**Background**

We supply electronics kits to schools. Teachers ask for a desktop dual-axis solar tracker that pupils build themselves: a small solar panel that turns to face the sun, or a lamp on a dull day. We sell it as a kit without cells. Its circuit boards come soldered.

**Goals**

- Turn the panel through 180° about the vertical, and through 120° in tilt, from upright to 30° past level.
- Point within 5° of the sun or a lamp, and follow a hand-held lamp through half a turn in 2 s.
- Offer manual steering. Push controls must take 20 N and rotary ones 0.15 N m.
- Each axis and the frame must take 0.18 N m when a pupil holds the head.
- Run from a 7.4 V rechargeable supply for a six-hour school day. The panel recharges it.

**Constraints**

- Use two items that we stock: the Uno R3 controller (68.6 x 53.3 mm; 3.2 mm holes at (14, 2.5), (15.2, 50.8), (66, 7.6) and (66, 35.6) from the corner by its power jack) and an epoxy solar panel, 100 x 103 x 2.5 mm, 12 V, 1.9 W.
- The whole motion stays inside a 250 mm cube.
- Mass at most 400 g with cells.
- It stands free on a desk, whichever way it points.
- Indoor use, dry, 10 to 35 °C, often on a sunny windowsill.
- A cell or lead put in the wrong way round must do no damage.
- Cells can be changed without taking the controller off.
- Pupils assemble it with small hand tools and glue. Screws are ISO metric.
- 2,000 kits a year.
- Production cost below 30 euros without cells.

**Design reasoning**

**What a held head does to the axes**

1. *Loads.* The panel weighs 34 + 4 x 1.4 = 39.6 g. With its plate and sensors the head comes to about 65 g, its centre less than 30 mm from the tilt axis. Tilt therefore needs 0.065 x 9.81 x 0.030 = 0.019 N m. The hard case is a held head at 0.18 N m, which is 0.18 / 0.092 = 2.0 N at the head's farthest tip.

2. *Servos, not steppers.* A small geared stepper at 15 rpm takes the whole 2 s for half a turn and needs a home switch. A 9 g metal-geared servo knows its angle, turns 500°/s unloaded and stalls at 0.18 N m. No continuous torque is published, so I count on a third, 0.06 N m, three times what tilt needs. Both axes use the same servo.

**Carrying a wide panel on two small shafts**

3. *A yoke, not a single arm.* On one arm, the head would hang 43.5 mm from its driven ear and bend the tilt shaft with 0.64 N x 0.0435 m = 0.028 N m all the time. Two uprights, 56 mm apart inside, share the load. The servo drives one ear; the other turns on a nylon bush clamped by an M3 screw, with 0.2 mm of play on diameter and 0.3 mm of end float.

4. *No slewing ring.* The pan servo's shaft carries the yoke directly, which saves a bearing and serves the cost aim. A side push of 0.313 x 9.81 x 0.043 / 0.227 = 0.6 N at the top tips the free-standing kit, so the shaft sees about 0.6 x 0.187 = 0.11 N m. If the push comes from the front or rear, or someone holds the base down, it can see more.

5. *Bolted horns.* Two M1.6 bolts with nuts, 25 mm apart, take 0.18 / 0.025 = 7.2 N each. Pointed screws would have only 2 mm of plywood to bite. A central M2 screw clamps plywood and horn on each spline.

**Fitting the electronics under the swing**

6. *Boards behind, not below.* The plugs on the shield stand 65 mm above the desk. A pan servo above that stack would raise the head by about 55 mm, from 227 to 282 mm, outside the cube. So a 93 x 180 mm base carries the electronics behind the yoke. With the tilt axis at 134.5 mm, the sensor plugs come down to 86.5 mm at full tilt, almost 22 mm higher than the shield's plugs.

7. *A turned deck.* The pan servo hangs under a 54 mm square deck on 18 mm pillars, its case 17.5 mm deep below the deck. Set square, the pillars would fall into the base's 54 mm window. Turned by 45°, their centres lie 6.9 mm outside it. Four half-round pegs trim the deck's edges and carry nothing.

**One sheet for the whole frame**

8. *2 mm plywood, laser-cut.* The frame takes about 77 cm³ of sheet. In aluminium it would add 77 x (2.7 - 0.6) = 162 g, and 475 g breaks the mass limit. A single 6,000 euro mould would put 3 euros on each of the first year's kits. Laser cutting needs no tooling, and the wood stays bare. Slots are 2.2 mm wide and 0.2 mm longer than their tenons, so they accept sheet from 1.8 to 2.2 mm; wood glue fills the play.

**Seeing a few degrees of error**

9. *Four photoresistors round a cross of vanes.* A clock-driven tracker could not follow a lamp. Cells standing straight out of their windows, level with the neck, would lie 4 mm from the cross vane; 21 mm vanes would then shade them only at atan(4/21) = 11°. So the leads bring each cell to 0.7 mm from both vanes, with 14 mm of vane in front of its face: atan(0.7/14) = 2.9°.

**Power that pupils cannot easily burn**

10. *Separate servo supply.* Two stalled servos take 2 x 0.7 = 1.4 A, and the controller's regulator gives 1 A. The shield therefore has its own 5 V, 2 A step-down regulator, fed through a keyed plug.

11. *Cells.* Two 14500 cells of 800 mAh, charged to only 4.1 V each, hold about a tenth less and allow 720 / 6 = 120 mA on average. The controller takes 70 mA, which leaves 50 mA for the servos. The charger is set to 2.416 x (1 + 240/100) = 8.2 V and 0.2 / 0.82 = 0.24 A. A thermistor against the holder stops charging above 45 °C, for the windowsill.

12. *Wrong connections.* The power board guards against reversed cells. A 1 kilohm resistor in each button's line, and 470 ohms in the potentiometer's supply, limit a turned plug there to about 11 mA. The panel, charging, controller and servo supply leads have keyed two-way plugs, because nothing would key bare wires in screw terminals. Plus is on the same side of each socket, so a plug in the wrong one is not reversed either. The shield has only the pins in use: on spare ones, a lead could be turned end for end. Its buffer capacitor comes soldered, as it can burst if a pupil swaps its legs.

**Hands and wires**

13. *Controls.* One button chooses automatic or manual, the other the axis that a potentiometer then turns. A rubber foot sits under the two buttons, so a push goes almost straight to the desk. The potentiometer is bonded over its back: 16 x 150 / (π x 15.1³) = 0.22 MPa at 0.15 N m, against 2 MPa for the bond.

14. *Leads.* One tie near the tilt axis, where both axes move the wires least, holds all 14 head wires in two layers of seven: 7 x 1.3 = 9.1 mm on a 9.5 mm bridge. Loose loops behind it take up the motion.

**Making**

- Twelve plywood shapes: laser-cut.
- Sensor, button, converter and power boards, and shield: etched FR4, soldered.
- Bought: servos, panel, controller, cell holder, nylon spacers, bush, leads, ISO screws and nuts.

**Assembly**

1. Screw feet and pillars to the base; stick on the rubber foot.
2. Fit converter, buttons and potentiometer.
3. Centre both servos. Fit pan servo and pegs to the deck; screw it down.
4. Bolt the tilt servo to its upright; join both uprights with the rails.
5. Bolt a horn under the disc, fix it on the pan spline, then glue the yoke in.
6. Fit both ears to the yoke.
7. Put vanes, sensors and a loose tie on the carrier; glue it to the ears, thread the panel's wires and stick the panel on.
8. Mount controller and shield.
9. Slide the power board in from the right, under the controller, and screw it from below.
10. Plug in the leads with slack for full travel; tighten both ties.

To change cells, undo two screws and three leads and slide the power board out. With the panel level, a hole in the driven ear gives a screwdriver access to the tilt servo's upper screw.

**Check against the brief**

- 180° pan: not shown; it takes the servo's whole nominal travel, with nothing to spare. Delivered servos have to be measured, and a shortfall calls for a type with more travel. 120° tilt: met, out of the same 180°.
- 5° pointing: the shade reacts at 2.9°; hand-bent cells, gear play and control to be tested.
- Half a turn in 2 s: 0.36 s unloaded; with the control loop, to be tested.
- 0.18 N m: the neck sees 3.7 MPa at its lower windows, and the torque puts 1.8 MPa in the servo upright. Held sideways against pan at its farthest tip, with 0.18 / 0.094 = 1.9 N, the head can put 1.9 x 76 / (20 x 2² / 6) = 11 MPa in that upright, and more when held nearer the pan axis, so the plywood's grade and grain must be chosen to suit; glue joints, gears and pan shaft under a held head to be tested.
- Manual steering: two buttons and a dial are there; the control program is to be tested. 20 N push: to be tested at the switches. 0.15 N m on the dial: the bond holds, at 0.22 MPa; the potentiometer's own end stop to be tested.
- 7.4 V: met, with 2 x 3.7 V in series. Six hours and recharging: to be tested. Cells of this panel's area give nearer 1.5 W than 1.9 W.
- Stocked controller and panel: met. Three controller holes take screws; the fourth lies too near a socket for a screw head.
- 250 mm cube: met, about 188 x 200 x 227 mm swept.
- 400 g: met, 313 g estimated with cells.
- Stands free: met; the head shifts the centre of mass about 5 mm, and the feet stand 43 mm out. A light push at the top still tips it. This stays open: the buyer is to be asked whether a wider or weighted base is wanted.
- Wrong way round: missed. Cells, supply leads and capacitor are safe, but a turned servo or sensor plug is not guarded against. Before release, these leads need keyed plugs and sockets in place of open pins; this adds to the kit's cost. Such sockets are wider than the 2.54 mm between neighbouring plugs, so the shield's layout and the wires' runs have to be worked out anew, and the servos' maker has to fit other plugs. The model doesn't have these sockets yet.
- Cell change: met; the cells' tops, at 27.9 mm, pass under the controller at 34 mm. Hand tools, ISO screws: met.
- 10 to 35 °C: charging on a hot sill to be tested.
- 2,000 a year: tool-free cutting helps, but the hours for cutting, and for soldering nine boards a kit, are still to be worked out.
- 30 euros: not costed. Bare plywood, one servo type and no slewing ring serve it.

Other trade-offs: beside the upper sensor windows the carrier has strips only 1.2 mm wide, and the bonded potentiometer cannot be replaced cleanly.

design.py (build123d, millimetres) builds the pieces and their assembly, and ends with product, the parts list, where each made piece names the folder of its shop programs. Its other words: bodies: what moves as one, the first standing still; joins: how the copies of a body hold; joints: a tree, each at 0 in the pose drawn; holds_by: the pair that keeps a setting, or hand, or load; cables: drawn only; order: each copy with the way it comes from, and how far; show: about six seconds of the product at work; in_place: wound, tied or threaded where it sits; yearly: how many are made in a year; spec: the ratings, loads, sizes and flows of such a product; drives: what moves each axis; tools: tool points with their payload. Part 1 of 2:

FILE: design.py
"""Dual-axis solar tracker kit: a laser-cut plywood frame, two micro servos, four light sensors and an Uno controller."""

import math

from build123d import *


# Sheet and fits
PLY = 2
SLOT_PLAY = 0.2  # a slot is this much wider and longer than its tenon, and takes sheet of 1.8 to 2.2; wood glue fills it
SLOT = PLY + SLOT_PLAY
LEAD_IN = 0.4  # on the corners of each tenon
CORNER_R = 3
M3_HOLE, M2_HOLE, M1_6_HOLE = 3.2, 2.2, 1.8
M3_HEAD, M2_HEAD, M1_6_HEAD = (5.6, 2.4), (4, 1.6), (3.2, 1.3)  # ISO 7045: across, high
M3_NUT, M2_NUT, M1_6_NUT = (5.5, 2.4), (4, 1.6), (3.2, 1.3)  # ISO 4032: across flats, high
M3_WASHER, M2_WASHER = 0.5, 0.3
PCB = 1.6
TAPE = 1
PITCH, PIN, PIN_HOLE, CONTACT = 2.54, 0.64, 1.0, 0.62  # 0.1 inch headers and the contacts that grip them
TAIL = 0.8  # clipped leads under a board
BOARD_GAP = 2  # under the screwed boards
SOLDER_NUT_D, SOLDER_NUT_PILOT, SOLDER_NUT_PILOT_L, SOLDER_NUT_HOLE = 4.35, 2.8, 1.4, 3  # M2 surface-mount spacer

# Base; the origin lies on the floor under the middle of the deck
BASE_W, BASE_L, BASE_FRONT = 93, 180, -43
FOOT_H, FOOT_INSET = 7, 3.5
MIDDLE_FOOT = (0, 43)
BUMPER_D, BUMPER_TIP = 10, 8.4  # a stuck-on foot takes the push on the buttons
WINDOW = 54
SPACER_AF, PILLAR_TURN = 5.5, 15
BASE_TOP = FOOT_H + PLY

# Deck
DECK, DECK_TURN, PILLAR_SPAN, PILLAR_H = 54, 45, 48, 18
PEG_R, PEG_TENON = 5.5, 8
DECK_Z = BASE_TOP + PILLAR_H

# 9 g micro servo, measured from its shaft and the top of its ears
SERVO_L, SERVO_W, SERVO_NOSE = 22.7, 12, 6
SERVO_BELOW, SERVO_ABOVE, SERVO_DOME = 17.5, 4.3, 8.7
SERVO_EAR_L, SERVO_EAR_T, SERVO_HOLE_SPAN = 32.2, 2.5, 27.8
SERVO_PLAY = 0.3
SERVO_MID = SERVO_NOSE - SERVO_L / 2
SERVO_HOLES = [(0, SERVO_MID + s * SERVO_HOLE_SPAN / 2) for s in (-1, 1)]
SERVO_LEAD = (0, SERVO_NOSE, -13.5)
SERVO_RECESS, SERVO_RECESS_AT, SERVO_CASE_SCREWS = (9, 5), (0, -13), (8.6, 19.3)
SPLINE_D, SPLINE_ROOT, SPLINE_TEETH, SPLINE_L, SPLINE_TOP = 4.8, 4.3, 20, 3.3, 13  # 20T micro servo spline
JOURNAL_D, JOURNAL_Z = 5, 5
HORN_HUB, HORN_T, HORN_TIP, HORN_SPAN = 7, 1.5, 4, 30
HORN_TOP = SPLINE_TOP + HORN_T
HORN_HOLES = [(0, s * 12.5) for s in (-1, 1)]

# Yoke
PAN_Y, PAN_POSE = 12, 10.5
DISC_D = 53
DISC_Z = DECK_Z + HORN_TOP
RAIL_L, RAIL_H, RAIL_GAP, RAIL_TENON, RAIL_R = 66, 15, 16, 24, 2.5
RAIL_Z = DISC_Z + PLY
UPRIGHT_GAP, UPRIGHT_W, UPRIGHT_TENON = 56, 20, 9
UPRIGHT_CROWN = 13  # above the tilt axis
TILT_Y = (UPRIGHT_W - RAIL_GAP) / 2
TILT_Z = 134.5
TILT_POSE = 26.5

# Head, measured from the tilt axis
CARRIER_W, CARRIER_LOW, CARRIER_HIGH = 110, -43, 45.5
CARRIER_BACK = 20.5
NECK_W, NECK_TOP = 36, 84.5
EAR_W, EAR_TENON, EAR_TENON_AT, EAR_R = 38, 10, 10, 7
BUSH_BORE, BUSH_D, BUSH_L, BUSH_FLANGE, BUSH_FLANGE_T = 3.1, 4.5, 2.3, 7, 0.5  # the ear turns on a bush that an M3 screw clamps to the upright
PIVOT_PLAY = 0.2
DRIVER_HOLE = 5  # lies over the upper servo screw when the panel is level
HORN_EAR_X = -UPRIGHT_GAP / 2 - HORN_TOP - PLY
PIVOT_EAR_X = UPRIGHT_GAP / 2 + PLY + BUSH_FLANGE_T
WIRE_HOLE_D, WIRE_HOLE_AT = 12, (0, -24)
TAB, TAB_T, TAB_PITCH = 3, 0.3, 6  # solder tabs on the back of the panel
RELIEF_AT, RELIEF_BRIDGE, RELIEF_SLOT = (0, 0), 9.5, 3  # one tie, where both axes move it least, takes the pull of all the head's wires off tabs and plugs
SHADE_Z, SHADE_DEPTH, SHADE_W, SHADE_H, SHADE_R = 69.5, 21, 33, 25, 2.5
VANE_TENON, CROSS_TENON_AT = 5, 11
FIN_DEPTH = 16  # the spine vane runs on behind the neck and carries the sensor boards
EYE_W, EYE_H, EYE_X, EYE_Z = 5, 5.8, 4.8, 7.5
PANEL_W, PANEL_H, PANEL_T, PANEL_EDGE = 100, 103, 2.5, 1.5
CELL_ROWS, CELL_PITCH, CELL_W, CELL_H, CELL_T = 4, 25.5, 95, 22.5, 0.3
CELL_STRIPS, SEAM = 12, 0.3
PANEL_PAD, PANEL_PAD_AT = 15, (44, 29)

# Headers and plugs
STRIP_H, PIN_L, ANGLE_Z, ANGLE_SEAT = 2.5, 6, 4.1, 1
PLUG_L, PLUG_T = 14, 2.5
WIRE, LEAD_D = 1.3, 0.6
PH_PITCH, PH_L, PH_W, PH_H, PH_BACK, PH_WALL, PH_DEPTH, PH_PIN, PH_HOLE = 2, 7.6, 5.9, 4.8, 1.35, 0.6, 4.9, 0.5, 0.8  # JST PH, side entry
PH_KEY, PH_PLUG_L, PH_CONTACT = 2, 6.9, 0.48
PH_PINS = [(0, s * PH_PITCH / 2) for s in (-1, 1)]

# Light sensor board; x runs back from the carrier
SENSOR_L, SENSOR_W, SENSOR_HEADER, SENSOR_RESISTOR = 16.5, 14, (14.3, 0), (8, -4.8)
SENSOR_SCREW = (8, 0)  # the board's front edge stands on the neck, which keeps it from turning
LDR_D, LDR_FLATS, LDR_T, LDR_FACE, LDR_LEAD, LDR_HOLE = 5, 4.3, 2, -9, 0.5, 0.8
LDR_GAP = 0.7  # all four cells are bent alike into their corners, this far from both vanes: the shadow reaches them at 3 degrees on either axis
LDR_X, LDR_Z = PLY / 2 + LDR_GAP + LDR_FLATS / 2, PLY / 2 + LDR_GAP + LDR_D / 2
LDR_RISE, LDR_BENDS = 0.7, (-6.4, -2.4)
LDR_PINS = [(3, s * 1.7) for s in (-1, 1)]

# Button board
BUTTON_L, BUTTON_W, BUTTON_AT = 20, 12.6, [(36, 31.2), (36, 45.4)]
BUTTON_HEADER, BUTTON_RESISTORS, PUSH_AT = (-8.2, 0), [(-5.9, s * 1.7) for s in (-1, 1)], (2.2, 0)
BUMPER_AT = (BUTTON_AT[0][0], (BUTTON_AT[0][1] + BUTTON_AT[1][1]) / 2)
PUSH, PUSH_H, PUSH_COVER, PUSH_TRAVEL, PUSH_HOLE = 12, 3.3, 0.3, 0.3, 1.2  # 12 x 12 x 7.3 tact switch
PUSH_PINS = [(sx * 6.25, sy * 2.5) for sy in (-1, 1) for sx in (-1, 1)]
STEM_D, STEM_FOOT, STEM_SQUARE, STEM_TOP = 6.8, 2, 3.8, 7.3
CAP_D, CAP_RIM, CAP_RIM_T, CAP_Z, CAP_TOP = 11.5, 13, 1.3, 6, 12
BOARD_PAD = 10

# Potentiometer WH148
POT_AT, POT_TURN = (25.5, -29), 6
POT_D, POT_CAN, POT_WAFER, POT_PLATE, POT_BUSH_D, POT_BUSH_TOP = 16.5, 5.2, 1.2, 1.6, 7, 14
POT_SHAFT, POT_TOP, POT_KNURL = 6, 22.5, 7
POT_TAB_W, POT_TAB_L, POT_RIVET_Y, POT_RIVET, POT_CLAW_TURN = 15, 11.3, 8.8, 1.8, 28
POT_LUGS = [(k * 5, POT_RIVET_Y) for k in (-1, 0, 1)]

# Converter board, which charges the cells from the panel
CONVERTER_L, CONVERTER_W, CONVERTER_AT = 48, 25, (6, 64.8)
CONVERTER_SCREWS = [(s * 21.3, s * 9.5) for s in (-1, 1)]
CONVERTER_IN, CONVERTER_OUT = (-17.5, 3), (16.6, 1)
TRIMMER_AT, COIL_AT, CAN_AT = (9, -9), (2.5, 3), [(-9.7, 5.5), (19, -8.2)]
TRIMMER_L, TRIMMER_W, TRIMMER_H, TRIMMER_HOLE = 9.5, 4.8, 10, 0.8  # 3296W
TRIMMER_SCREW, TRIMMER_SCREW_D = (3.35, -1.1), 2.2
TRIMMER_PINS = [(k * PITCH, 0) for k in (-1, 0, 1)]
COIL, COIL_H, CAN_D, CAN_H = 10.2, 4.8, 6.3, 7.7
CONVERTER_PARTS = {"U1": (-8, -5.5), "Q1": (-7.6, -0.2), "D1": (-4.3, 0.6), "D2": (-12, 10.5), "C3": (-12.5, 0.5), "C4": (-2.5, -3.3), "C5": (-13, -2.6), "C6": (-10, -9.7), "C7": (-1.2, -9.7),
                   "C8": (-2.2, -6.3), "C9": (9.5, -3), "R1": (-15, -4), "R2": (-15, -7.5), "R3": (1.5, -7.3), "R4": (1.5, -10.4), "R5": (5, -3.8), "R6": (-4.4, -9.7)}
NTC_AT, NTC_D, NTC_Z, NTC_LEAD, NTC_SPREAD, NTC_HOLE = (-20.5, 10.5), 2.5, 5, 0.4, 1, 0.8  # its bead lies against the cell holder

# Power board with a holder for two 14500 cells
POWER_L, POWER_W, POWER_AT = 74, 34, (4.5, 103.5)
HOLDER_SCREWS, POWER_SCREWS = [(-18, 0), (10, 0)], [(-30, 13), (22, -13)]
POWER_IN, POWER_OUT, SLIDE_AT = (30, -10.2), (30, 2), (32, 11.8)
SERVO_OUT = (-35, 0)
POWER_PARTS = {"F1": (19, 7.3), "Q1": (4.5, 9.2), "Q2": (13.5, 7.3), "Q3": (16.7, 0), "Q4": (14.5, -7.3), "Q5": (12, -11.5), "R1": (7.7, 9.2), "R2": (10, 7.3), "R10": (20, 2), "R11": (20, -1.5),
               "U1": (0, -10), "R3": (-3, 0), "R4": (-6.5, -7), "R5": (4.5, -12), "C1": (-2.2, -7), "C2": (-6.5, -12.5), "U2": (-15, -10), "U3": (-15, 10)}  # on the underside
HOLDER_AT, HOLDER_L, HOLDER_W, HOLDER_H = (-4, 0), 58, 31.5, 15
HOLDER_WALL, HOLDER_FLOOR, HOLDER_LOW_H, HOLDER_LIP_L, HOLDER_BARB, HOLDER_RIVET = 1.2, 1, 8, 46, 0.6, 2
BATTERY_D, BATTERY_L, BATTERY_Y, CONTACT_T = 14.3, 52, 7.3, 0.8  # IEC 14500 with its protection board
BATTERY_Z = HOLDER_FLOOR + BATTERY_D / 2
HOLDER_INSIDE = HOLDER_L / 2 - HOLDER_WALL
HOLDER_SPRING = 2 * HOLDER_INSIDE - CONTACT_T - BATTERY_L
HOLDER_PINS = [(sx * (HOLDER_INSIDE - CONTACT_T / 2), sy * BATTERY_Y) for sx in (1, -1) for sy in (-1, 1)]  # minus, plus, and the link's two
SLIDE_L, SLIDE_W, SLIDE_H, SLIDE_KNOB, SLIDE_KNOB_H, SLIDE_TRAVEL = 8.6, 3.8, 3.8, 1.5, 5, 2  # SS12D00

# Uno R3 controller, measured from the corner by its jack
UNO_AT, UNO_PILLAR_H = (29.5, 132), 25
UNO_OUTLINE = [(0, 0), (66, 0), (66, 2.5), (68.6, 5.1), (68.6, 37.8), (66, 40.4), (66, 51.8), (64.5, 53.3), (0, 53.3)]
UNO_HOLES = [(14, 2.5), (66, 7.6), (66, 35.6), (15.2, 50.8)]
UNO_NEAR, UNO_FAR, SOCKET_H = 2.54, 50.8, 8.5
UNO_SOCKETS = [((30.23, UNO_FAR), 10), ((54.61, UNO_FAR), 8), ((36.83, UNO_NEAR), 8), ((57.15, UNO_NEAR), 6)]
USB_FACE, USB_Y, USB_L, USB_W, USB_H = -6.3, 38.1, 16.3, 12, 10.9  # USB-B
JACK_FACE, JACK_Y, JACK_L, JACK_W, JACK_Z, BARREL_D, BARREL_L = -2.5, 7, 13.5, 9, 6.4, 5.5, 9.5  # 5.5 x 2.1 barrel
UNO_CANS, UNO_CRYSTAL, UNO_RESET = [(16.5, 11), (23.5, 11)], (19, 25), (6, 49)
UNO_CHIPS = [((46, 17), (35, 8, 4)), ((20, 35), (4, 10, 1.6)), ((7.5, 18), (6.5, 3.5, 1.6))]  # ATmega328P, USB bridge and 5 V regulator
UNO_SMALL_PARTS = [((2, 22), (3.2, 4.5, 1.2)), ((7, 27.5), (3.2, 1.6, 1)), ((1.3, 47), (1.2, 2, 0.8)), ((1.3, 50.5), (1.2, 2, 0.8))]
GRIP_D, GRIP_L, RELIEF_L, CORD_D = 9, 16, 12, 3.3

# Sensor shield, in the controller's coordinates
SHIELD_L, SHIELD_W, SHIELD_MID = 57, 59, (41, 26)
STACK_8, STACK_6 = [(32.77, UNO_FAR), (54.61, UNO_FAR)], [(39.37, UNO_NEAR), (57.15, UNO_NEAR)]
DIGITAL_AT, DIGITAL_COLUMNS = [(22.1, 33.5), (37.34, 33.5)], 2  # D12 and D11 for the green and red button, D6 and D5 for pan and tilt
ANALOGUE_AT, ANALOGUE_COLUMNS = (32.63, 20), 5  # A0 to A4
BUFFER_AT, JUMPER_AT, JUMPER_H = (19.8, 2), (20.4, 9.8), 6.3
SHIELD_PARTS = {"SW1": (14.6, 20.2), "R1": (47, 20), "D1": (51, 20), "C1": (25, 22.5)}
SERVO_IN = (64, 43)
SERVO_SUPPLY = {"U1": (56.5, 32), "L1": (56, 25.5), "C2": (57, 35.2), "C3": (55.5, 29.1), "C4": (52, 25), "C5": (49.5, 25), "R2": (38.5, 25), "R3": (66, 13), "R4": (66, 9.5)}
BUFFER_D, BUFFER_L, BUFFER_HOLE = 8, 12, 0.9
BUFFER_PINS = [(0, s * 1.75) for s in (-1, 1)]
TIE_AT, TIE_WAY, TIE_D, TIE_W, TIE_T = (17, 78, 55.5), (5, 1, -3), 6, 2.5, 0.8

UP = (Align.CENTER, Align.CENTER, Align.MIN)
DOWN = (Align.CENTER, Align.CENTER, Align.MAX)
RISING = (Align.CENTER, Align.MIN)
HANGING = (Align.CENTER, Align.MAX)
CUT = Mode.SUBTRACT


def grid(columns, rows, at=(0, 0)):
    """Pin places at header pitch about a middle, column by column."""
    return [(at[0] + (c - (columns - 1) / 2) * PITCH, at[1] + (r - (rows - 1) / 2) * PITCH) for c in range(columns) for r in range(rows)]


def shifted(points, at):
    return [(x + at[0], y + at[1]) for x, y in points]


def toothed(tip, root, teeth):
    """The outline of a spline or knurl."""
    turns = [math.pi * k / teeth for k in range(2 * teeth)]
    return [((root if k % 2 else tip) / 2 * math.cos(t), (root if k % 2 else tip) / 2 * math.sin(t)) for k, t in enumerate(turns)]


FEET = [(s * (BASE_W / 2 - FOOT_INSET), y) for y in (BASE_FRONT + FOOT_INSET, BASE_FRONT + BASE_L - FOOT_INSET) for s in (-1, 1)] + [MIDDLE_FOOT]
PILLARS = [tuple(p.position)[:2] for p in PolarLocations(PILLAR_SPAN / math.sqrt(2), 4)]
UNO_PILLARS = [(UNO_AT[0] - x, UNO_AT[1] - y) for x, y in UNO_HOLES]
CONVERTER_HOLES, POWER_HOLES = shifted(CONVERTER_SCREWS, CONVERTER_AT), shifted(POWER_SCREWS, POWER_AT)
EYES = [(sx * EYE_X, SHADE_Z + sz * EYE_Z) for sx in (1, -1) for sz in (1, -1)]
SENSOR_X = PLY / 2 + BOARD_GAP + PCB
SENSOR_HANDS = (-1, 1, 1, -1)  # the side of each board on which the cross vane lies


# Plywood pieces


def tenon(width):
    """A tenon through one sheet, hanging from its shoulder on the x axis."""
    with BuildSketch() as tab:
        Rectangle(width, PLY, align=HANGING)
        chamfer(tab.vertices().group_by(Axis.Y)[0], LEAD_IN)
    return tab.sketch


def halving(depth):
    """A slot for one sheet, rising from a flared mouth on the x axis."""
    with BuildSketch() as slot:
        Rectangle(SLOT, depth, align=RISING)
        Trapezoid(SLOT + 2 * LEAD_IN, LEAD_IN, 45, align=RISING)
    return slot.sketch


def make_base():
    with BuildPart() as base:
        with BuildSketch():
            with Locations((0, BASE_FRONT)):
                RectangleRounded(BASE_W, BASE_L, CORNER_R, align=RISING)
            RectangleRounded(WINDOW, WINDOW, 1, mode=CUT)
            with Locations(POT_AT):  # a seat for the whole back of the potentiometer
                Circle(POT_D / 2)
        extrude(amount=PLY)
        with Locations(*FEET, *PILLARS, *UNO_PILLARS):
            Hole(M3_HOLE / 2)
        with Locations(*CONVERTER_HOLES, *POWER_HOLES):
            Hole(M2_HOLE / 2)
    return base.part


def make_deck():
    with BuildPart() as deck:
        with BuildSketch():
            RectangleRounded(DECK, DECK, CORNER_R, rotation=DECK_TURN)
            with PolarLocations(PILLAR_SPAN / 2, 4, DECK_TURN):
                Rectangle(SLOT, PEG_TENON + SLOT_PLAY, mode=CUT)
            with Locations((0, PAN_Y + SERVO_MID)):
                Rectangle(SERVO_W + SERVO_PLAY, SERVO_L + SERVO_PLAY, mode=CUT)
        extrude(amount=PLY)
        with Locations(*PILLARS):
            Hole(M3_HOLE / 2)
        with Locations(*shifted(SERVO_HOLES, (0, PAN_Y))):
            Hole(M2_HOLE / 2)
    return deck.part


def make_peg():
    tab = tenon(PEG_TENON)
    with BuildPart() as peg:
        with BuildSketch():
            Circle(PEG_R)
            split(bisect_by=Plane.XZ, keep=Keep.BOTTOM)
            add(tab)
        extrude(amount=PLY)
    return peg.part


def make_disc():
    with BuildPart() as disc:
        with BuildSketch():
            Circle(DISC_D / 2)
            with GridLocations(0, RAIL_GAP + PLY, 1, 2):
                Rectangle(RAIL_TENON + SLOT_PLAY, SLOT, mode=CUT)
        extrude(amount=PLY)
        Hole(M2_HOLE / 2)
        with Locations(*HORN_HOLES):
            Hole(M1_6_HOLE / 2)
    return disc.part


def make_rail():
    tab = tenon(RAIL_TENON)
    with BuildPart() as rail:
        with BuildSketch():
            RectangleRounded(RAIL_L, RAIL_H, RAIL_R, align=RISING)
            add(tab)
            with Locations((0, RAIL_H / 2)), GridLocations(UPRIGHT_GAP + PLY, 0, 2, 1):
                Rectangle(SLOT, UPRIGHT_TENON + SLOT_PLAY, mode=CUT)
        extrude(amount=PLY)
    return rail.part


def upright_outline():
    """About the tilt axis: a round crown, a shoulder over the rear rail and a tenon into each rail."""
    height, tab = TILT_Z - RAIL_Z, tenon(UPRIGHT_TENON)
    with BuildSketch() as outline:
        with Locations((0, RAIL_H - height)):
            Rectangle(UPRIGHT_W, height - RAIL_H + UPRIGHT_CROWN - UPRIGHT_W / 2, align=RISING)
        with Locations((0, UPRIGHT_CROWN - UPRIGHT_W / 2)):
            Circle(UPRIGHT_W / 2)
        with Locations((-TILT_Y, RAIL_H / 2 - height)):
            Rectangle(RAIL_GAP, RAIL_H)
            with PolarLocations(RAIL_GAP / 2, 2):
                add(tab, rotation=90)
    return outline.sketch


def make_servo_upright():
    with BuildPart() as upright:
        extrude(upright_outline(), amount=PLY)
        with BuildSketch(), Locations((0, SERVO_MID)):  # servo window
            Rectangle(SERVO_W + SERVO_PLAY, SERVO_L + SERVO_PLAY)
        extrude(amount=PLY, mode=CUT)
        with Locations(*SERVO_HOLES):
            Hole(M2_HOLE / 2)
    return upright.part


def make_pivot_upright():
    with BuildPart() as upright:
        extrude(upright_outline(), amount=PLY)
        Hole(M3_HOLE / 2)
    return upright.part


def make_horn_ear():
    tab = tenon(EAR_TENON)
    with BuildPart() as ear:
        with BuildSketch() as outline:
            with Locations((-CARRIER_BACK, 0)):
                Rectangle(CARRIER_BACK + EAR_R, EAR_W, align=(Align.MIN, Align.CENTER))
            fillet(outline.vertices().group_by(Axis.X)[-1], EAR_R)
            with Locations((-CARRIER_BACK, 0)), GridLocations(0, 2 * EAR_TENON_AT, 1, 2):
                add(tab, rotation=-90)
        extrude(amount=PLY)
        Hole(M2_HOLE / 2)
        with Locations(*HORN_HOLES):
            Hole(M1_6_HOLE / 2)
        with Locations((-SERVO_HOLES[1][1], 0)):
            Hole(DRIVER_HOLE / 2)
    return ear.part


def make_pivot_ear():
    tab = tenon(EAR_TENON)
    flank = math.atan2(EAR_W / 2, -CARRIER_BACK) - math.acos(EAR_R / math.hypot(EAR_W / 2, CARRIER_BACK))
    x, y = EAR_R * math.cos(flank), EAR_R * math.sin(flank)
    with BuildPart() as ear:
        with BuildSketch():
            with BuildLine():
                Polyline((x, y), (-CARRIER_BACK, EAR_W / 2), (-CARRIER_BACK, -EAR_W / 2), (x, -y))
                ThreePointArc((x, -y), (EAR_R, 0), (x, y))
            make_face()
            with Locations((-CARRIER_BACK, 0)), GridLocations(0, 2 * EAR_TENON_AT, 1, 2):
                add(tab, rotation=-90)
        extrude(amount=PLY)
        Hole((BUSH_D + PIVOT_PLAY) / 2)
    return ear.part


def make_carrier():
    slot = halving(NECK_TOP - SHADE_Z)
    with BuildPart() as carrier:
        with BuildSketch() as outline:
            with Locations((0, CARRIER_LOW)):
                Rectangle(CARRIER_W, CARRIER_HIGH - CARRIER_LOW, align=RISING)
                Rectangle(NECK_W, NECK_TOP - CARRIER_LOW, align=RISING)
            fillet(outline.vertices(), CORNER_R)
            with Locations(*[(x + PLY / 2, 0) for x in (HORN_EAR_X, PIVOT_EAR_X)]), GridLocations(0, 2 * EAR_TENON_AT, 1, 2):
                Rectangle(SLOT, EAR_TENON + SLOT_PLAY, mode=CUT)
            with Locations((0, SHADE_Z)), GridLocations(2 * CROSS_TENON_AT, 0, 2, 1):
                Rectangle(VANE_TENON + SLOT_PLAY, SLOT, mode=CUT)
            with Locations((0, NECK_TOP)):
                add(slot, rotation=180, mode=CUT)
            with Locations(*EYES):
                Rectangle(EYE_W, EYE_H, mode=CUT)
            with Locations(RELIEF_AT), GridLocations(RELIEF_BRIDGE + PLY, 0, 2, 1):
                Rectangle(PLY, RELIEF_SLOT, mode=CUT)
        extrude(amount=PLY)
        with Locations(WIRE_HOLE_AT):
            Hole(WIRE_HOLE_D / 2)
    return carrier.part


def make_cross_vane():
    """y runs out from the neck; it halves into the spine vane and locks it."""
    tab, slot = tenon(VANE_TENON), halving(SHADE_DEPTH / 2)
    with BuildPart() as vane:
        with BuildSketch() as outline:
            Rectangle(SHADE_W, SHADE_DEPTH, align=RISING)
            fillet(outline.vertices().group_by(Axis.Y)[-1], SHADE_R)
            with GridLocations(2 * CROSS_TENON_AT, 0, 2, 1):
                add(tab)
            add(slot, mode=CUT)
        extrude(amount=PLY)
    return vane.part


def make_spine_vane():
    """x runs up and y out from the neck, into which it halves from above."""
    front_slot, neck_slot = halving(SHADE_DEPTH / 2), halving(SHADE_H / 2)
    with BuildPart() as vane:
        with BuildSketch():
            with Locations((0, SHADE_DEPTH)):
                RectangleRounded(SHADE_H, SHADE_DEPTH + PLY + FIN_DEPTH, SHADE_R, align=HANGING)
                add(front_slot, rotation=180, mode=CUT)
            with Locations((-SHADE_H / 2, -PLY / 2)):
                add(neck_slot, rotation=-90, mode=CUT)
        extrude(amount=PLY)
        with Locations((0, -PLY - SENSOR_SCREW[0])), GridLocations(2 * EYE_Z, 0, 2, 1):
            Hole(M2_HOLE / 2)
    return vane.part


# Circuit boards, bare


def bare_board(length, width, holes, middle=(0, 0)):
    """holes: pairs of a drill and its places."""
    with BuildPart() as board:
        with BuildSketch():
            with Locations(middle):
                Rectangle(length, width)
            for drill, places in holes:
                with Locations(*places):
                    Circle(drill / 2, mode=CUT)
        extrude(amount=PCB)
    return board.part


def make_sensor_board():
    return bare_board(SENSOR_L, SENSOR_W, [(SOLDER_NUT_HOLE, [SENSOR_SCREW]), (LDR_HOLE, LDR_PINS), (PIN_HOLE, grid(1, 3, SENSOR_HEADER))], (SENSOR_L / 2, 0))


def make_button_board():
    return bare_board(BUTTON_L, BUTTON_W, [(PUSH_HOLE, shifted(PUSH_PINS, PUSH_AT)), (PIN_HOLE, grid(1, 3, BUTTON_HEADER))])


def make_converter_board():
    sockets = shifted(PH_PINS, CONVERTER_IN) + shifted(PH_PINS, CONVERTER_OUT)
    return bare_board(CONVERTER_L, CONVERTER_W, [(M2_HOLE, CONVERTER_SCREWS), (PH_HOLE, sockets), (TRIMMER_HOLE, shifted(TRIMMER_PINS, TRIMMER_AT)), (NTC_HOLE, grid(2, 1, NTC_AT))])


def make_power_board():
    sockets = shifted(PH_PINS, POWER_IN) + shifted(PH_PINS, POWER_OUT)
    pins = grid(1, 3, SLIDE_AT) + shifted(HOLDER_PINS, HOLDER_AT) + grid(1, 2, SERVO_OUT)
    return bare_board(POWER_L, POWER_W, [(SOLDER_NUT_HOLE, HOLDER_SCREWS + POWER_SCREWS), (PH_HOLE, sockets), (PIN_HOLE, pins)])


def make_shield():
    stacking = [p for at in STACK_8 for p in grid(8, 1, at)] + [p for at in STACK_6 for p in grid(6, 1, at)]
    rows = [p for at in DIGITAL_AT for p in grid(DIGITAL_COLUMNS, 3, at)] + grid(ANALOGUE_COLUMNS, 3, ANALOGUE_AT) + grid(2, 1, JUMPER_AT)
    return bare_board(SHIELD_L, SHIELD_W, [(PIN_HOLE, stacking + rows), (BUFFER_HOLE, shifted(BUFFER_PINS, BUFFER_AT)), (PH_HOLE, shifted(PH_PINS, SERVO_IN))], SHIELD_MID)


# Bought: fasteners


def make_screw(d, length, head_d, head_h):
    """A pan head screw with a cross recess."""
    lead, tip = 0.12 * d, 0.38 * d
    with BuildPart() as screw:
        with BuildSketch(Plane.XZ):
            with BuildLine():
                Polyline((0.29 * head_d, head_h), (0, head_h), (0, -length), (tip, -length), (d / 2, lead - length), (d / 2, 0), (head_d / 2, 0), (head_d / 2, 0.42 * head_h))
                RadiusArc((head_d / 2, 0.42 * head_h), (0.29 * head_d, head_h), -0.4 * head_d)
            make_face()
        revolve(axis=Axis.Z)
        with BuildSketch(Plane.XY.offset(head_h)):
            Rectangle(0.5 * head_d, 0.12 * head_d)
            Rectangle(0.12 * head_d, 0.5 * head_d)
        extrude(amount=-0.55 * head_h, mode=CUT)
    return screw.part


def make_hexagon(d, flats, height, collar=0):
    """A nut or threaded spacer; a lock nut has a collar."""
    with BuildPart() as nut:
        with BuildSketch():
            RegularPolygon(flats / 2, 6, major_radius=False)
        extrude(amount=height)
        if collar:
            Cylinder(0.47 * flats, height + collar, align=UP)
        Hole(d / 2)
    return nut.part


def make_ring(bore, outside, height):
    with BuildPart() as ring:
        Cylinder(outside / 2, height, align=UP)
        Hole(bore / 2)
    return ring.part


def make_solder_nut(bore):
    """A spacer soldered under a board, its pilot in the board's hole."""
    with BuildPart() as nut:
        Cylinder(SOLDER_NUT_D / 2, BOARD_GAP, align=DOWN)
        Cylinder(SOLDER_NUT_PILOT / 2, SOLDER_NUT_PILOT_L, align=UP)
        Hole(bore / 2)
    return nut.part


def make_pivot_bush():
    with BuildPart() as bush:
        Cylinder(BUSH_D / 2, BUSH_L, align=UP)
        chamfer(bush.edges().sort_by(Axis.Z)[-1], 0.2)
        Cylinder(BUSH_FLANGE / 2, BUSH_FLANGE_T, align=DOWN)
        Hole(BUSH_BORE / 2)
    return bush.part


def make_bumper():
    with BuildPart() as bumper:
        Cone(BUMPER_TIP / 2, BUMPER_D / 2, FOOT_H, align=DOWN)
    return bumper.part


def make_pad(side):
    with BuildPart() as pad:
        Box(side, side, TAPE, align=UP)
    return pad.part


def make_relief_tie():
    """Round the carrier's bridge and two layers of seven wires on its back."""
    wires = 2 * WIRE
    with BuildPart() as tie:
        with BuildSketch(Plane.XZ):
            with Locations((0, (PLY - wires) / 2)):
                RectangleRounded(RELIEF_BRIDGE + 2 * TIE_T, PLY + wires + 2 * TIE_T, TIE_T)
                Rectangle(RELIEF_BRIDGE, PLY + wires, mode=CUT)
        extrude(amount=TIE_W / 2, both=True)
        with Locations((0, 0, -wires)):
            Box(3.5, TIE_W + 1, 3, align=DOWN)
    return tie.part


def make_cable_tie():
    with BuildPart() as tie:
        Cylinder(TIE_D / 2 + TIE_T, TIE_W)
        with Locations((TIE_D / 2 + 1.5, 0)):
            Box(3, 3.5, TIE_W + 1)
        Hole(TIE_D / 2)
    return tie.part


# Bought: servo and panel


def make_servo_case():
    with BuildPart() as case:
        with Locations((0, SERVO_MID, -SERVO_BELOW)):
            Box(SERVO_W, SERVO_L, SERVO_BELOW + SERVO_ABOVE, align=UP)
        fillet(case.edges().filter_by(Axis.Z), 0.6)
        for seam in (-SERVO_BELOW + 3.5, -SERVO_EAR_T - 1):  # bottom cover, middle case and gear cover
            with BuildSketch(Plane.XY.offset(seam)), Locations((0, SERVO_MID)):
                Rectangle(SERVO_W + 1, SERVO_L + 1)
                RectangleRounded(SERVO_W - 0.4, SERVO_L - 0.4, 0.4, mode=CUT)
            extrude(amount=0.2, mode=CUT)
        with BuildSketch():
            with Locations((0, SERVO_MID)):
                RectangleRounded(SERVO_W, SERVO_EAR_L, 1)
            with Locations(*SERVO_HOLES):
                Circle(M2_HOLE / 2, mode=CUT)
        extrude(amount=-SERVO_EAR_T)
        with BuildSketch(Plane.XY.offset(SERVO_ABOVE)):
            Circle(SERVO_W / 2 - 0.2)
            with Locations((0, -SERVO_NOSE)):
                Circle(2.8)
        extrude(amount=SERVO_DOME - SERVO_ABOVE)
        with Locations((0, 0, SERVO_DOME)):
            Hole(JOURNAL_D / 2 + 0.03, SERVO_DOME - JOURNAL_Z)
        with BuildSketch(Plane.XY.offset(SERVO_ABOVE)), Locations(SERVO_RECESS_AT):  # recess round the boss of the gear pin
            RectangleRounded(*SERVO_RECESS, 0.5)
            Circle(1.2, mode=CUT)
        extrude(amount=-0.3, mode=CUT)
        with BuildSketch(Plane.XY.offset(-SERVO_BELOW)), Locations((0, SERVO_MID)), GridLocations(*SERVO_CASE_SCREWS, 2, 2):  # sunk heads of the case screws
            Circle(1.25)
            Circle(1, mode=CUT)
            Rectangle(1.3, 0.3)
            Rectangle(0.3, 1.3)
        extrude(amount=0.5, mode=CUT)
    return case.part


def make_servo_output():
    with BuildPart() as output:
        with Locations((0, 0, JOURNAL_Z)):
            Cylinder(JOURNAL_D / 2, SPLINE_TOP - SPLINE_L - JOURNAL_Z, align=UP)
        with BuildSketch(Plane.XY.offset(SPLINE_TOP)):
            Polygon(*toothed(SPLINE_D, SPLINE_ROOT, SPLINE_TEETH), align=None)
        extrude(amount=-SPLINE_L)
        with Locations((0, 0, SPLINE_TOP)):
            Hole(1, 5)
    return output.part


def make_horn():
    root, tip, reach = HORN_HUB / 2 - 0.5, HORN_TIP / 2, HORN_SPAN / 2
    with BuildPart() as horn:
        with BuildSketch(Plane.XY.offset(SPLINE_TOP)):
            Polygon((root, 0), (tip, reach), (-tip, reach), (-root, 0), (-tip, -reach), (tip, -reach), align=None)
            with GridLocations(0, HORN_SPAN, 1, 2):
                Circle(HORN_TIP / 2)
        extrude(amount=HORN_T)
        with Locations((0, 0, HORN_TOP)):
            Cylinder(HORN_HUB / 2, HORN_T + SPLINE_L - 0.3, align=DOWN)
        with BuildSketch(Plane.XY.offset(SPLINE_TOP)):
            Polygon(*toothed(SPLINE_D, SPLINE_ROOT, SPLINE_TEETH), align=None)
        extrude(amount=-SPLINE_L, mode=CUT)
        Hole(M2_HOLE / 2)
        with Locations(*HORN_HOLES):  # the two of its small holes that are opened for the bolts
            Hole(M1_6_HOLE / 2)
    return horn.part


def make_panel():
    with BuildPart() as panel:
        Box(PANEL_W, PANEL_H, PANEL_T, align=UP)
        fillet(panel.edges().group_by(Axis.Z)[-1], PANEL_EDGE)
        with Locations((0, 0, PANEL_T)), GridLocations(0, CELL_PITCH, 1, CELL_ROWS):
            Box(CELL_W, CELL_H, CELL_T, align=DOWN, mode=CUT)
    return panel.part


def make_panel_tab():
    with BuildPart() as tab:
        Box(TAB, TAB, TAB_T, align=DOWN)
    return tab.part


def make_cell_row():
    with BuildPart() as row:
        Box(CELL_W, CELL_H, CELL_T, align=DOWN)
        with GridLocations(CELL_W / CELL_STRIPS, 0, CELL_STRIPS - 1, 1):  # seams between its cells
            Box(SEAM, CELL_H, CELL_T / 2, align=DOWN, mode=CUT)
    return row.part


# Bought: headers, plugs and sockets; a board's top face is z = 0


def make_strip(columns, rows):
    with BuildPart() as strip:
        with BuildSketch() as outline:
            Rectangle(columns * PITCH, rows * PITCH)
            chamfer(outline.vertices(), 0.4)
            with Locations(*grid(columns, rows)):
                Rectangle(PIN, PIN, mode=CUT)
        extrude(amount=STRIP_H)
    return strip.part


def make_pins(columns):
    with BuildPart() as pins:
        with BuildSketch(Plane.XY.offset(-PCB - TAIL)), Locations(*grid(columns, 1)):
            Rectangle(PIN, PIN)
        extrude(amount=PCB + TAIL + STRIP_H + PIN_L)
    return pins.part


def make_angle_pin():
    with BuildPart() as pin:
        with Locations((0, 0, ANGLE_Z)):
            Box(PIN, PIN, PCB + TAIL + ANGLE_Z, align=DOWN)
        with Locations((-PIN / 2, 0, ANGLE_Z)):
            Box(PIN / 2 + ANGLE_SEAT + PIN_L, PIN, PIN, align=(Align.MIN, Align.CENTER, Align.CENTER))
    return pin.part


def make_plug(ways, length=PLUG_L):
    """A crimp housing; its mouth is at z = 0."""
    with BuildPart() as plug:
        Box(ways * PITCH - 0.04, PLUG_T, length, align=UP)
        with Locations(*grid(ways, 1)):
            Box(CONTACT, CONTACT, PIN_L + 0.2, align=UP, mode=CUT)
            if length == PLUG_L:
                with Locations((0, 0, length)):
                    Box(WIRE + 0.4, WIRE + 0.4, 3, align=DOWN, mode=CUT)
                with Locations((0, PLUG_T / 2, length / 2)):
                    Box(1.5, 0.8, 4, mode=CUT)
        if length == PLUG_L and ways > 1:  # seams between the ways
            with GridLocations(PITCH, PLUG_T, ways - 1, 2):
                Box(SEAM, SEAM, length, align=UP, mode=CUT)
    return plug.part


def make_jumper():
    with BuildPart() as jumper:
        add(make_plug(2, JUMPER_H))
        with Locations((0, 0, JUMPER_H)):  # open top, with a notch for a probe
            Box(PITCH + 1.2, PLUG_T - 1.2, 1, align=DOWN, mode=CUT)
            Box(1.2, PLUG_T, 1, align=DOWN, mode=CUT)
    return jumper.part


def make_supply_socket():
    """Its plug enters from +x, with its key in the slot of the roof."""
    with BuildPart() as socket:
        with Locations((PH_L / 2 - PH_BACK, 0)):
            Box(PH_L, PH_W, PH_H, align=UP)
        with BuildSketch(Plane.YZ.offset(PH_L - PH_BACK)), Locations((0, PH_WALL)):
            Rectangle(PH_W - 2 * PH_WALL, PH_H - 2 * PH_WALL, align=RISING)
            Rectangle(PH_KEY, PH_H, align=RISING)
        extrude(amount=-PH_DEPTH, mode=CUT)
        with Locations(*PH_PINS):
            Box(PH_PIN, PH_PIN, PCB + TAIL, align=DOWN)
            with Locations((PH_DEPTH / 2, 0, PH_H / 2)):
                Box(PH_DEPTH, PH_PIN, PH_PIN)
    return socket.part


def make_supply_plug():
    """In its socket's coordinates."""
    nose = Plane.YZ.offset(PH_L - PH_BACK - PH_DEPTH)
    with BuildPart() as plug:
        with BuildSketch(nose), Locations((0, PH_WALL)):
            Rectangle(PH_W - 2 * PH_WALL, PH_H - 2 * PH_WALL, align=RISING)
            Rectangle(PH_KEY - 0.2, PH_H - PH_WALL, align=RISING)
        extrude(amount=PH_PLUG_L)
        with BuildSketch(nose), Locations(*[(y, PH_H / 2) for _, y in PH_PINS]):
            Rectangle(PH_CONTACT, PH_CONTACT)
        extrude(amount=PH_DEPTH, mode=CUT)
        with BuildSketch(nose.offset(PH_PLUG_L)), Locations(*[(y, PH_H / 2) for _, y in PH_PINS]):
            Rectangle(WIRE + 0.2, WIRE + 0.2)
        extrude(amount=PH_DEPTH - PH_PLUG_L, mode=CUT)
    return plug.part


def make_buffer():
    """The radial capacitor, upright on the shield."""
    with BuildPart() as buffer:
        Cylinder(BUFFER_D / 2, BUFFER_L, align=UP)
        fillet(buffer.edges().filter_by(GeomType.CIRCLE), 0.8)
        with BuildSketch(Plane.XY.offset(1.8)):  # crimp
            Circle(BUFFER_D / 2 + 1)
            Circle(BUFFER_D / 2 - 0.3, mode=CUT)
        extrude(amount=0.8, mode=CUT)
        with BuildSketch(Plane.XY.offset(BUFFER_L)):  # the can's end, inside the sleeve's rim
            Circle(BUFFER_D / 2 - 1)
        extrude(amount=-0.2, mode=CUT)
        with BuildSketch(Plane.XY.offset(BUFFER_L)):  # vent
            Rectangle(5, 0.3)
            Rectangle(0.3, 5)
        extrude(amount=-0.4, mode=CUT)
        with Locations(*BUFFER_PINS):
            Cylinder(LEAD_D / 2, PCB + TAIL, align=DOWN)
    return buffer.part


# Bought: parts on the small boards


def make_photoresistor(hand):
    """hand: the side to which its leads are bent."""
    aside, z, back = hand * (EYE_Z - LDR_Z), LDR_X - SENSOR_X, LDR_FACE + LDR_T
    with BuildPart() as ldr:
        with BuildSketch(Plane.YZ.offset(LDR_FACE)), Locations((aside, z)):
            Circle(LDR_D / 2)
            Rectangle(LDR_D, LDR_FLATS, mode=Mode.INTERSECT)
        extrude(amount=LDR_T)
        for x, y in LDR_PINS:
            with BuildLine():
                FilletPolyline((back, y + aside, z), (LDR_BENDS[0], y + aside, z), (LDR_BENDS[1], y, LDR_RISE), (x, y, LDR_RISE), (x, y, -PCB - TAIL), radius=0.6)
            with BuildSketch(Plane.YZ.offset(back)), Locations((y + aside, z)):
                Circle(LDR_LEAD / 2)
            sweep()
    return ldr.part


def make_thermistor():
    bead = POWER_AT[1] - HOLDER_W / 2 - NTC_D / 2 - CONVERTER_AT[1] - NTC_AT[1]
    with BuildPart() as thermistor:
        with Locations((0, bead, NTC_Z)):
            Sphere(NTC_D / 2)
        for x, _ in grid(2, 1):
            with BuildLine():
                FilletPolyline((x, 0, -PCB - TAIL), (x, 0, NTC_Z), (math.copysign(NTC_SPREAD / 2, x), bead, NTC_Z), radius=1.5)
            with BuildSketch(Plane.XY.offset(-PCB - TAIL)), Locations((x, 0)):
                Circle(NTC_LEAD / 2)
            sweep()
    return thermistor.part


def make_push_switch():
    with BuildPart() as switch:
        Box(PUSH - 0.2, PUSH, PUSH_H, align=UP)
        with Locations((0, 0, PUSH_H)):
            with GridLocations(PUSH - 3, PUSH - 3, 2, 2):
                Cylinder(0.8, PUSH_COVER + 0.4, align=UP)
            Hole(STEM_D / 2 + 0.05, PUSH_H - STEM_FOOT + PUSH_TRAVEL)
    return switch.part


def make_push_cover():
    """The switch's metal: cover plate and four legs."""
    with BuildPart() as cover:
        with BuildSketch(Plane.XY.offset(PUSH_H)):
            Rectangle(PUSH - 0.4, PUSH - 0.4)
            Circle(STEM_D / 2 - 0.75, mode=CUT)
            with GridLocations(PUSH - 3, PUSH - 3, 2, 2):
                Circle(0.8, mode=CUT)
        extrude(amount=PUSH_COVER)
        with BuildSketch(Plane.XY.offset(-PCB - TAIL)), Locations(*PUSH_PINS):
            Rectangle(0.7, 0.9)
        extrude(amount=PCB + TAIL + 2)
    return cover.part


def make_push_stem():
    with BuildPart() as stem:
        with Locations((0, 0, STEM_FOOT)):
            Cylinder(STEM_D / 2, PUSH_H - STEM_FOOT, align=UP)
            Cylinder(STEM_D / 2 - 0.8, 2.5, align=UP)
            Box(STEM_SQUARE - 0.2, STEM_SQUARE - 0.2, 3, align=UP)
        with Locations((0, 0, STEM_TOP)):
            Box(STEM_SQUARE, STEM_SQUARE, 2.5, align=DOWN)
    return stem.part


def make_cap():
    with BuildPart() as cap:
        with Locations((0, 0, CAP_Z)):
            Cylinder(CAP_D / 2, CAP_TOP - CAP_Z, align=UP)
            fillet(cap.edges().sort_by(Axis.Z)[-1], 0.6)
            Cylinder(CAP_RIM / 2, CAP_RIM_T, align=UP)
            Cylinder(CAP_D / 2 - 1, CAP_TOP - CAP_Z - 1.2, align=UP, mode=CUT)
        with Locations((0, 0, CAP_TOP - 1)):
            Cylinder(STEM_D / 2, CAP_TOP - 1 - STEM_TOP + 2.3, align=DOWN)
        with Locations((0, 0, STEM_TOP)):
            Box(STEM_SQUARE - 0.04, STEM_SQUARE - 0.04, 3, align=DOWN, mode=CUT)
    return cap.part


def make_trimmer():
    with BuildPart() as trimmer:
        Box(TRIMMER_L, TRIMMER_W, TRIMMER_H, align=UP)
        with Locations((*TRIMMER_SCREW, TRIMMER_H)):
            Hole(TRIMMER_SCREW_D / 2, 2)
        with Locations(*TRIMMER_PINS):
            Cylinder(0.25, PCB + TAIL, align=DOWN)
    return trimmer.part


def make_trimmer_screw():
    with BuildPart() as screw:
        with Locations((*TRIMMER_SCREW, TRIMMER_H + 1.5)):
            Cylinder(TRIMMER_SCREW_D / 2, 3.5, align=DOWN)
            Box(0.5, 3, 0.7, align=DOWN, mode=CUT)
    return screw.part


def make_coil():
    with BuildPart() as coil:
        with BuildSketch() as outline:
            Rectangle(COIL, COIL)
            chamfer(outline.vertices(), 0.8)
        extrude(amount=COIL_H)
    return coil.part


def make_can():
    with BuildPart() as can:
        Cylinder(CAN_D / 2, CAN_H, align=UP)
        fillet(can.edges().sort_by(Axis.Z)[-1], 0.4)
        Box(CAN_D + 0.3, CAN_D + 0.3, 1, align=UP)
    return can.part


def make_slide_switch():
    with BuildPart() as switch:
        Box(SLIDE_W, SLIDE_L, SLIDE_H, align=UP)
        with Locations((0, 0, SLIDE_H)):
            Box(SLIDE_KNOB + 0.1, SLIDE_KNOB + SLIDE_TRAVEL, 1, align=DOWN, mode=CUT)
        with Locations((0, 0, 1)):
            Box(SLIDE_W - 0.9, 4 + SLIDE_TRAVEL, SLIDE_H - 1.5, align=UP, mode=CUT)
        with Locations(*grid(1, 3)):
            Box(PIN, PIN, PCB + TAIL, align=DOWN)
    return switch.part

def make_slide_knob():
    with BuildPart() as knob:
        with Locations((0, -SLIDE_TRAVEL / 2, 1)):
            Box(SLIDE_W - 1, 4, SLIDE_H - 1.55, align=UP)
            Box(SLIDE_KNOB, SLIDE_KNOB, SLIDE_H - 1 + SLIDE_KNOB_H, align=UP)
    return knob.part


def make_holder():
    with BuildPart() as holder:
        Box(HOLDER_L, HOLDER_W, HOLDER_H, align=UP)
        fillet(holder.edges().filter_by(Axis.X).group_by(Axis.Z)[-1], 4)
        with BuildSketch(Plane.YZ):
            with Locations((0, HOLDER_FLOOR)):
                Rectangle(HOLDER_W - 2 * HOLDER_WALL, BATTERY_D / 2, align=RISING)
                Rectangle(2 * (BATTERY_Y + BATTERY_D / 2 - HOLDER_BARB), HOLDER_H, align=RISING)
            with Locations((0, BATTERY_Z)), GridLocations(2 * BATTERY_Y, 0, 2, 1):
                Circle(BATTERY_D / 2)
        extrude(amount=HOLDER_INSIDE, both=True, mode=CUT)
        with Locations((0, 0, HOLDER_LOW_H)), GridLocations(HOLDER_INSIDE + HOLDER_LIP_L / 2, 0, 2, 1):
            Box(HOLDER_INSIDE - HOLDER_LIP_L / 2, HOLDER_W, HOLDER_H, align=UP, mode=CUT)
        with Locations(*[(x - HOLDER_AT[0], y) for x, y in HOLDER_SCREWS]):
            Hole(M2_HOLE / 2)
        with Locations(*HOLDER_PINS):
            Cylinder(CONTACT_T / 2, HOLDER_FLOOR, align=UP, mode=CUT)
        with BuildSketch(Plane.YZ), Locations((0, BATTERY_Z)), GridLocations(2 * BATTERY_Y, 0, 2, 1):
            Circle(HOLDER_RIVET / 2)
        extrude(amount=HOLDER_L / 2, both=True, mode=CUT)
    return holder.part


def make_contact(stud, spring):
    """A holder contact against an end wall, facing +x, with a solder pin under each stud and spring. With both it puts the cells in series."""
    with BuildPart() as contact:
        if stud:
            with Locations(Plane((0, -BATTERY_Y, BATTERY_Z), z_dir=(1, 0, 0))):
                Cylinder(3, CONTACT_T, align=UP)
        if spring:  # conical, 7 long when free
            with Locations(Plane((0, BATTERY_Y, BATTERY_Z), z_dir=(1, 0, 0))):
                Cone(4, 2.5, HOLDER_SPRING, align=UP)
                Cone(3.4, 1.9, HOLDER_SPRING, align=UP, mode=CUT)
                Cylinder(3.8, 0.4, align=UP)
        for side in [-1] * stud + [1] * spring:  # riveted through the wall
            with Locations(Plane((0, side * BATTERY_Y, BATTERY_Z), z_dir=(-1, 0, 0))):
                Cylinder(HOLDER_RIVET / 2, HOLDER_WALL, align=UP)
                with Locations((0, 0, HOLDER_WALL)):
                    Cylinder(HOLDER_RIVET - 0.3, 0.3, align=UP)
            with Locations((CONTACT_T / 2, side * BATTERY_Y, -PCB - TAIL)):
                Cylinder(CONTACT_T / 2 - 0.02, PCB + TAIL + BATTERY_Z - 2.5, align=UP)
        if stud and spring:
            with Locations((0.15, 0, BATTERY_Z)):
                Box(0.3, 2 * BATTERY_Y, 2)
    return contact.part


def make_battery():
    with BuildPart() as cell:
        Cylinder(BATTERY_D / 2, BATTERY_L - 1.2, align=UP)
        chamfer(cell.edges().filter_by(GeomType.CIRCLE), 0.4)
        Cylinder(2.5, BATTERY_L, align=UP)
    return cell.part


# Bought: potentiometer


def make_pot_can():
    with BuildPart() as can:
        Cylinder(POT_D / 2, POT_CAN, align=UP)
        fillet(can.edges().sort_by(Axis.Z)[0], 0.7)
        with Locations((0, 0, POT_CAN)):
            Hole(POT_D / 2 - 0.5, POT_CAN - 0.5)
            for turn in (-POT_CLAW_TURN, POT_CLAW_TURN):
                with PolarLocations(POT_D / 2 - 0.4, 2, turn):
                    Box(0.6, 2, POT_WAFER + POT_PLATE + 0.3, align=UP)
        with Locations((POT_D / 2, 0, 1)):  # lanced end stop
            Box(2, 2.2, 2.2, align=UP, mode=CUT)
    return can.part


def make_pot_wafer():
    with BuildPart() as wafer:
        with BuildSketch(Plane.XY.offset(POT_CAN)):
            Circle(POT_D / 2)
            with Locations((0, POT_TAB_L)):
                Rectangle(POT_TAB_W, POT_TAB_L / 2, align=HANGING)
            for turn in (-POT_CLAW_TURN, POT_CLAW_TURN):
                with PolarLocations(POT_D / 2, 2, turn):
                    Rectangle(1.4, 2, mode=CUT)
            Circle(POT_SHAFT / 2 + 0.2, mode=CUT)
            with Locations(*POT_LUGS):
                Circle(POT_RIVET / 2, mode=CUT)
        extrude(amount=POT_WAFER)
    return wafer.part


def make_pot_bush():
    with BuildPart() as bush:
        with BuildSketch(Plane.XY.offset(POT_CAN + POT_WAFER)):
            Circle(POT_D / 2 - 0.75)
            Rectangle(POT_D, 11.5, mode=Mode.INTERSECT)
        extrude(amount=POT_PLATE)
        with Locations((0, 0, POT_CAN + POT_WAFER)):
            Cylinder(POT_BUSH_D / 2 + 1.7, POT_PLATE + 0.6, align=UP)
            Cylinder(POT_BUSH_D / 2, POT_BUSH_TOP - POT_CAN - POT_WAFER, align=UP)
        Hole(POT_SHAFT / 2 + 0.03)
    return bush.part


def make_pot_lug():
    with BuildPart() as lug:
        with Locations((0, 0, POT_CAN + POT_WAFER)):
            Cylinder(1.4, 0.3, align=UP)
            Cylinder(POT_RIVET / 2, POT_WAFER, align=DOWN)
        with Locations((0, 0, POT_CAN)):
            Box(PIN, POT_TAB_L - POT_RIVET_Y + PIN_L, PIN, align=(Align.CENTER, Align.MIN, Align.MAX))
        with Locations((0, 0, POT_CAN + POT_WAFER + 0.3)):
            Hole(0.5, 1)
    return lug.part


def make_pot_shaft():
    with BuildPart() as shaft:
        with Locations((0, 0, POT_CAN)):
            Cylinder(POT_D / 2 - 2.5, 2, align=DOWN)
            Cylinder(POT_SHAFT / 2, POT_BUSH_TOP + 0.5 - POT_CAN, align=UP)
            Cylinder(POT_SHAFT / 2 - 0.7, POT_TOP - POT_CAN, align=UP)
        with BuildSketch(Plane.XY.offset(POT_TOP)):
            Polygon(*toothed(POT_SHAFT, POT_SHAFT - 0.6, 18), align=None)
        extrude(amount=-POT_KNURL)
        with Locations((0, 0, POT_TOP)):
            Box(POT_SHAFT + 1, 0.9, POT_KNURL - 0.5, align=DOWN, mode=CUT)
    return shaft.part


# Bought: controller and its lead


def make_controller():
    with BuildPart() as board:
        with BuildSketch():
            Polygon(*UNO_OUTLINE, align=None)
        extrude(amount=-PCB)
        with Locations(*UNO_HOLES):
            Hole(M3_HOLE / 2)
    return board.part


def make_sockets():
    with BuildPart() as sockets:
        with BuildSketch():
            for at, ways in UNO_SOCKETS:
                with Locations(at):
                    Rectangle(ways * PITCH, PITCH)
                with Locations(*grid(ways, 1, at)):
                    Rectangle(CONTACT, CONTACT, mode=CUT)
        extrude(amount=SOCKET_H)
    return sockets.part


def make_chips():
    with BuildPart() as chips:
        for at, size in UNO_CHIPS + UNO_SMALL_PARTS:
            with Locations(at):
                Box(*size, align=UP)
    return chips.part


def make_cans():
    """Two capacitors, the crystal and the reset switch."""
    with BuildPart() as cans:
        with Locations(*UNO_CANS):
            Cylinder(CAN_D / 2, 5.4, align=UP)
        with BuildSketch(), Locations(UNO_CRYSTAL):
            SlotOverall(11, 4.5)
        extrude(amount=3.5)
        with Locations(UNO_RESET):
            Box(5, 5, 1.5, align=UP)
            Cylinder(1.25, 2.5, align=UP)
    return cans.part


def make_usb_socket():
    with BuildPart() as socket:
        with Locations((USB_FACE + USB_L / 2, USB_Y)):
            Box(USB_L, USB_W, USB_H, align=UP)
        with BuildSketch(Plane.YZ.offset(USB_FACE)) as mouth:
            with Locations((USB_Y, USB_H / 2)):
                Rectangle(8.5, 7.8)
                chamfer(mouth.vertices().group_by(Axis.Y)[-1], 1.5)
                Rectangle(5.6, 3.2, mode=CUT)
        extrude(amount=9, mode=CUT)
    return socket.part


def make_jack():
    with BuildPart() as jack:
        with BuildSketch(Plane.YZ.offset(JACK_FACE)):
            with Locations((JACK_Y, 0)):
                Rectangle(JACK_W, JACK_Z, align=RISING)
            with Locations((JACK_Y, JACK_Z)):
                Circle(JACK_W / 2 - 0.3)
        extrude(amount=JACK_L)
        with Locations((JACK_FACE + 1.75, JACK_Y)):
            Box(3.5, JACK_W, JACK_Z + JACK_W / 2, align=UP)
        with BuildSketch(Plane.YZ.offset(JACK_FACE)), Locations((JACK_Y, JACK_Z)):
            Circle(BARREL_D / 2)
            Circle(1.05, mode=CUT)
        extrude(amount=BARREL_L + 0.5, mode=CUT)
    return jack.part


def make_barrel_plug():
    """Its shoulder is at z = 0."""
    with BuildPart() as plug:
        Cone(GRIP_D / 2, GRIP_D / 2 - 0.5, GRIP_L, align=UP)
        with Locations((0, 0, GRIP_L)):
            Cone(GRIP_D / 2 - 0.7, CORD_D / 2 + 0.9, RELIEF_L, align=UP)
        for k in range(3):  # ribs of the strain relief
            with BuildSketch(Plane.XY.offset(GRIP_L + 1 + k * RELIEF_L / 3.5)):
                Circle(GRIP_D / 2)
                Circle(CORD_D / 2 + 0.7, mode=CUT)
                Rectangle(GRIP_D, 1.2, rotation=90 * k, mode=CUT)
            extrude(amount=1.2, mode=CUT)
        with BuildSketch():
            Circle(BARREL_D / 2)
            Circle(1.05, mode=CUT)
        extrude(amount=-BARREL_L)
    return plug.part


# Places

FLIP, ABOUT = Rot(180, 0, 0), Rot(0, 0, 180)
ACROSS, ALONG = Rot(90, 0, 0), Plane.YZ.location  # plates that face forward and sideways
YOKE = Pos(0, PAN_Y, 0) * Rot(0, 0, PAN_POSE)
TILT_AXIS = YOKE * Pos(0, TILT_Y, TILT_Z)
HEAD = TILT_AXIS * Rot(-TILT_POSE, 0, 0)
SHAFT_OUT = Plane((-UPRIGHT_GAP / 2, 0, 0), x_dir=(0, -1, 0), z_dir=(-1, 0, 0)).location
SERVOS = [Pos(0, PAN_Y, DECK_Z), TILT_AXIS * SHAFT_OUT]
HORNS = [YOKE * Pos(0, 0, DECK_Z), HEAD * SHAFT_OUT]
CARRIER = HEAD * Pos(0, -CARRIER_BACK, 0) * ACROSS
PANEL = CARRIER * Pos(0, 0, PLY + TAPE)
SHADE = HEAD * Pos(0, -CARRIER_BACK - PLY, SHADE_Z)
SENSORS = [HEAD * Plane((math.copysign(SENSOR_X, x), -CARRIER_BACK, z), x_dir=(0, 1, 0), z_dir=(x, 0, 0)).location for x, z in EYES]
BUTTONS = [Pos(*at, BASE_TOP + TAPE + PCB) for at in BUTTON_AT]
POT = Pos(*POT_AT, BASE_TOP) * Rot(0, 0, POT_TURN)
CONVERTER = Pos(*CONVERTER_AT, BASE_TOP + BOARD_GAP + PCB)
POWER = Pos(*POWER_AT, BASE_TOP + BOARD_GAP + PCB)
HOLDER = POWER * Pos(*HOLDER_AT)
UNO = Pos(*UNO_AT, BASE_TOP + UNO_PILLAR_H + PCB) * ABOUT
SHIELD = UNO * Pos(0, 0, SOCKET_H + STRIP_H + PCB)
UNDER = Pos(0, 0, -PCB)
SUPPLIES = [CONVERTER * Pos(*CONVERTER_IN) * ABOUT, CONVERTER * Pos(*CONVERTER_OUT), POWER * Pos(*POWER_IN), POWER * Pos(*POWER_OUT), SHIELD * Pos(*SERVO_IN)]
ANGLE_HEADERS = [at * Pos(*SENSOR_HEADER) for at in SENSORS] + [at * Pos(*BUTTON_HEADER) * ABOUT for at in BUTTONS]
FIELD_PLUGS = [at * Pos(ANGLE_SEAT, 0, ANGLE_Z) * ALONG for at in ANGLE_HEADERS]
ANALOGUE_PLUGS = [SHIELD * Pos(*at, STRIP_H) * Rot(0, 0, 90) for at in grid(ANALOGUE_COLUMNS, 1, ANALOGUE_AT)]
DIGITAL_PLUGS = [SHIELD * Pos(*at, STRIP_H) * Rot(0, 0, -90) for header in DIGITAL_AT for at in grid(DIGITAL_COLUMNS, 1, header)]
POT_PLUGS = [POT * Pos(x, POT_TAB_L, POT_CAN - PIN / 2) * Rot(-90, 0, 0) * ABOUT for x, _ in POT_LUGS]
BARREL = UNO * Pos(JACK_FACE, JACK_Y, JACK_Z) * Rot(0, -90, 0)
PIVOT = TILT_AXIS * ALONG

if __name__ == "__main__":
    m3x8, m2x8 = make_screw(3, 8, *M3_HEAD), make_screw(2, 8, *M2_HEAD)
    m2_nut, m2_lock_nut, horn_nut = make_hexagon(2, *M2_NUT), make_hexagon(2, *M2_NUT, collar=0.6), make_hexagon(1.6, *M1_6_NUT)
    pivot_washer, shaft_washer = make_ring(M3_HOLE, 7, M3_WASHER), make_ring(M2_HOLE, 5, M2_WASHER)
    peg, rail, case, output, horn = make_peg(), make_rail(), make_servo_case(), make_servo_output(), make_horn()
    foot, pillar, uno_pillar = (make_hexagon(3, SPACER_AF, h) for h in (FOOT_H, PILLAR_H, UNO_PILLAR_H))
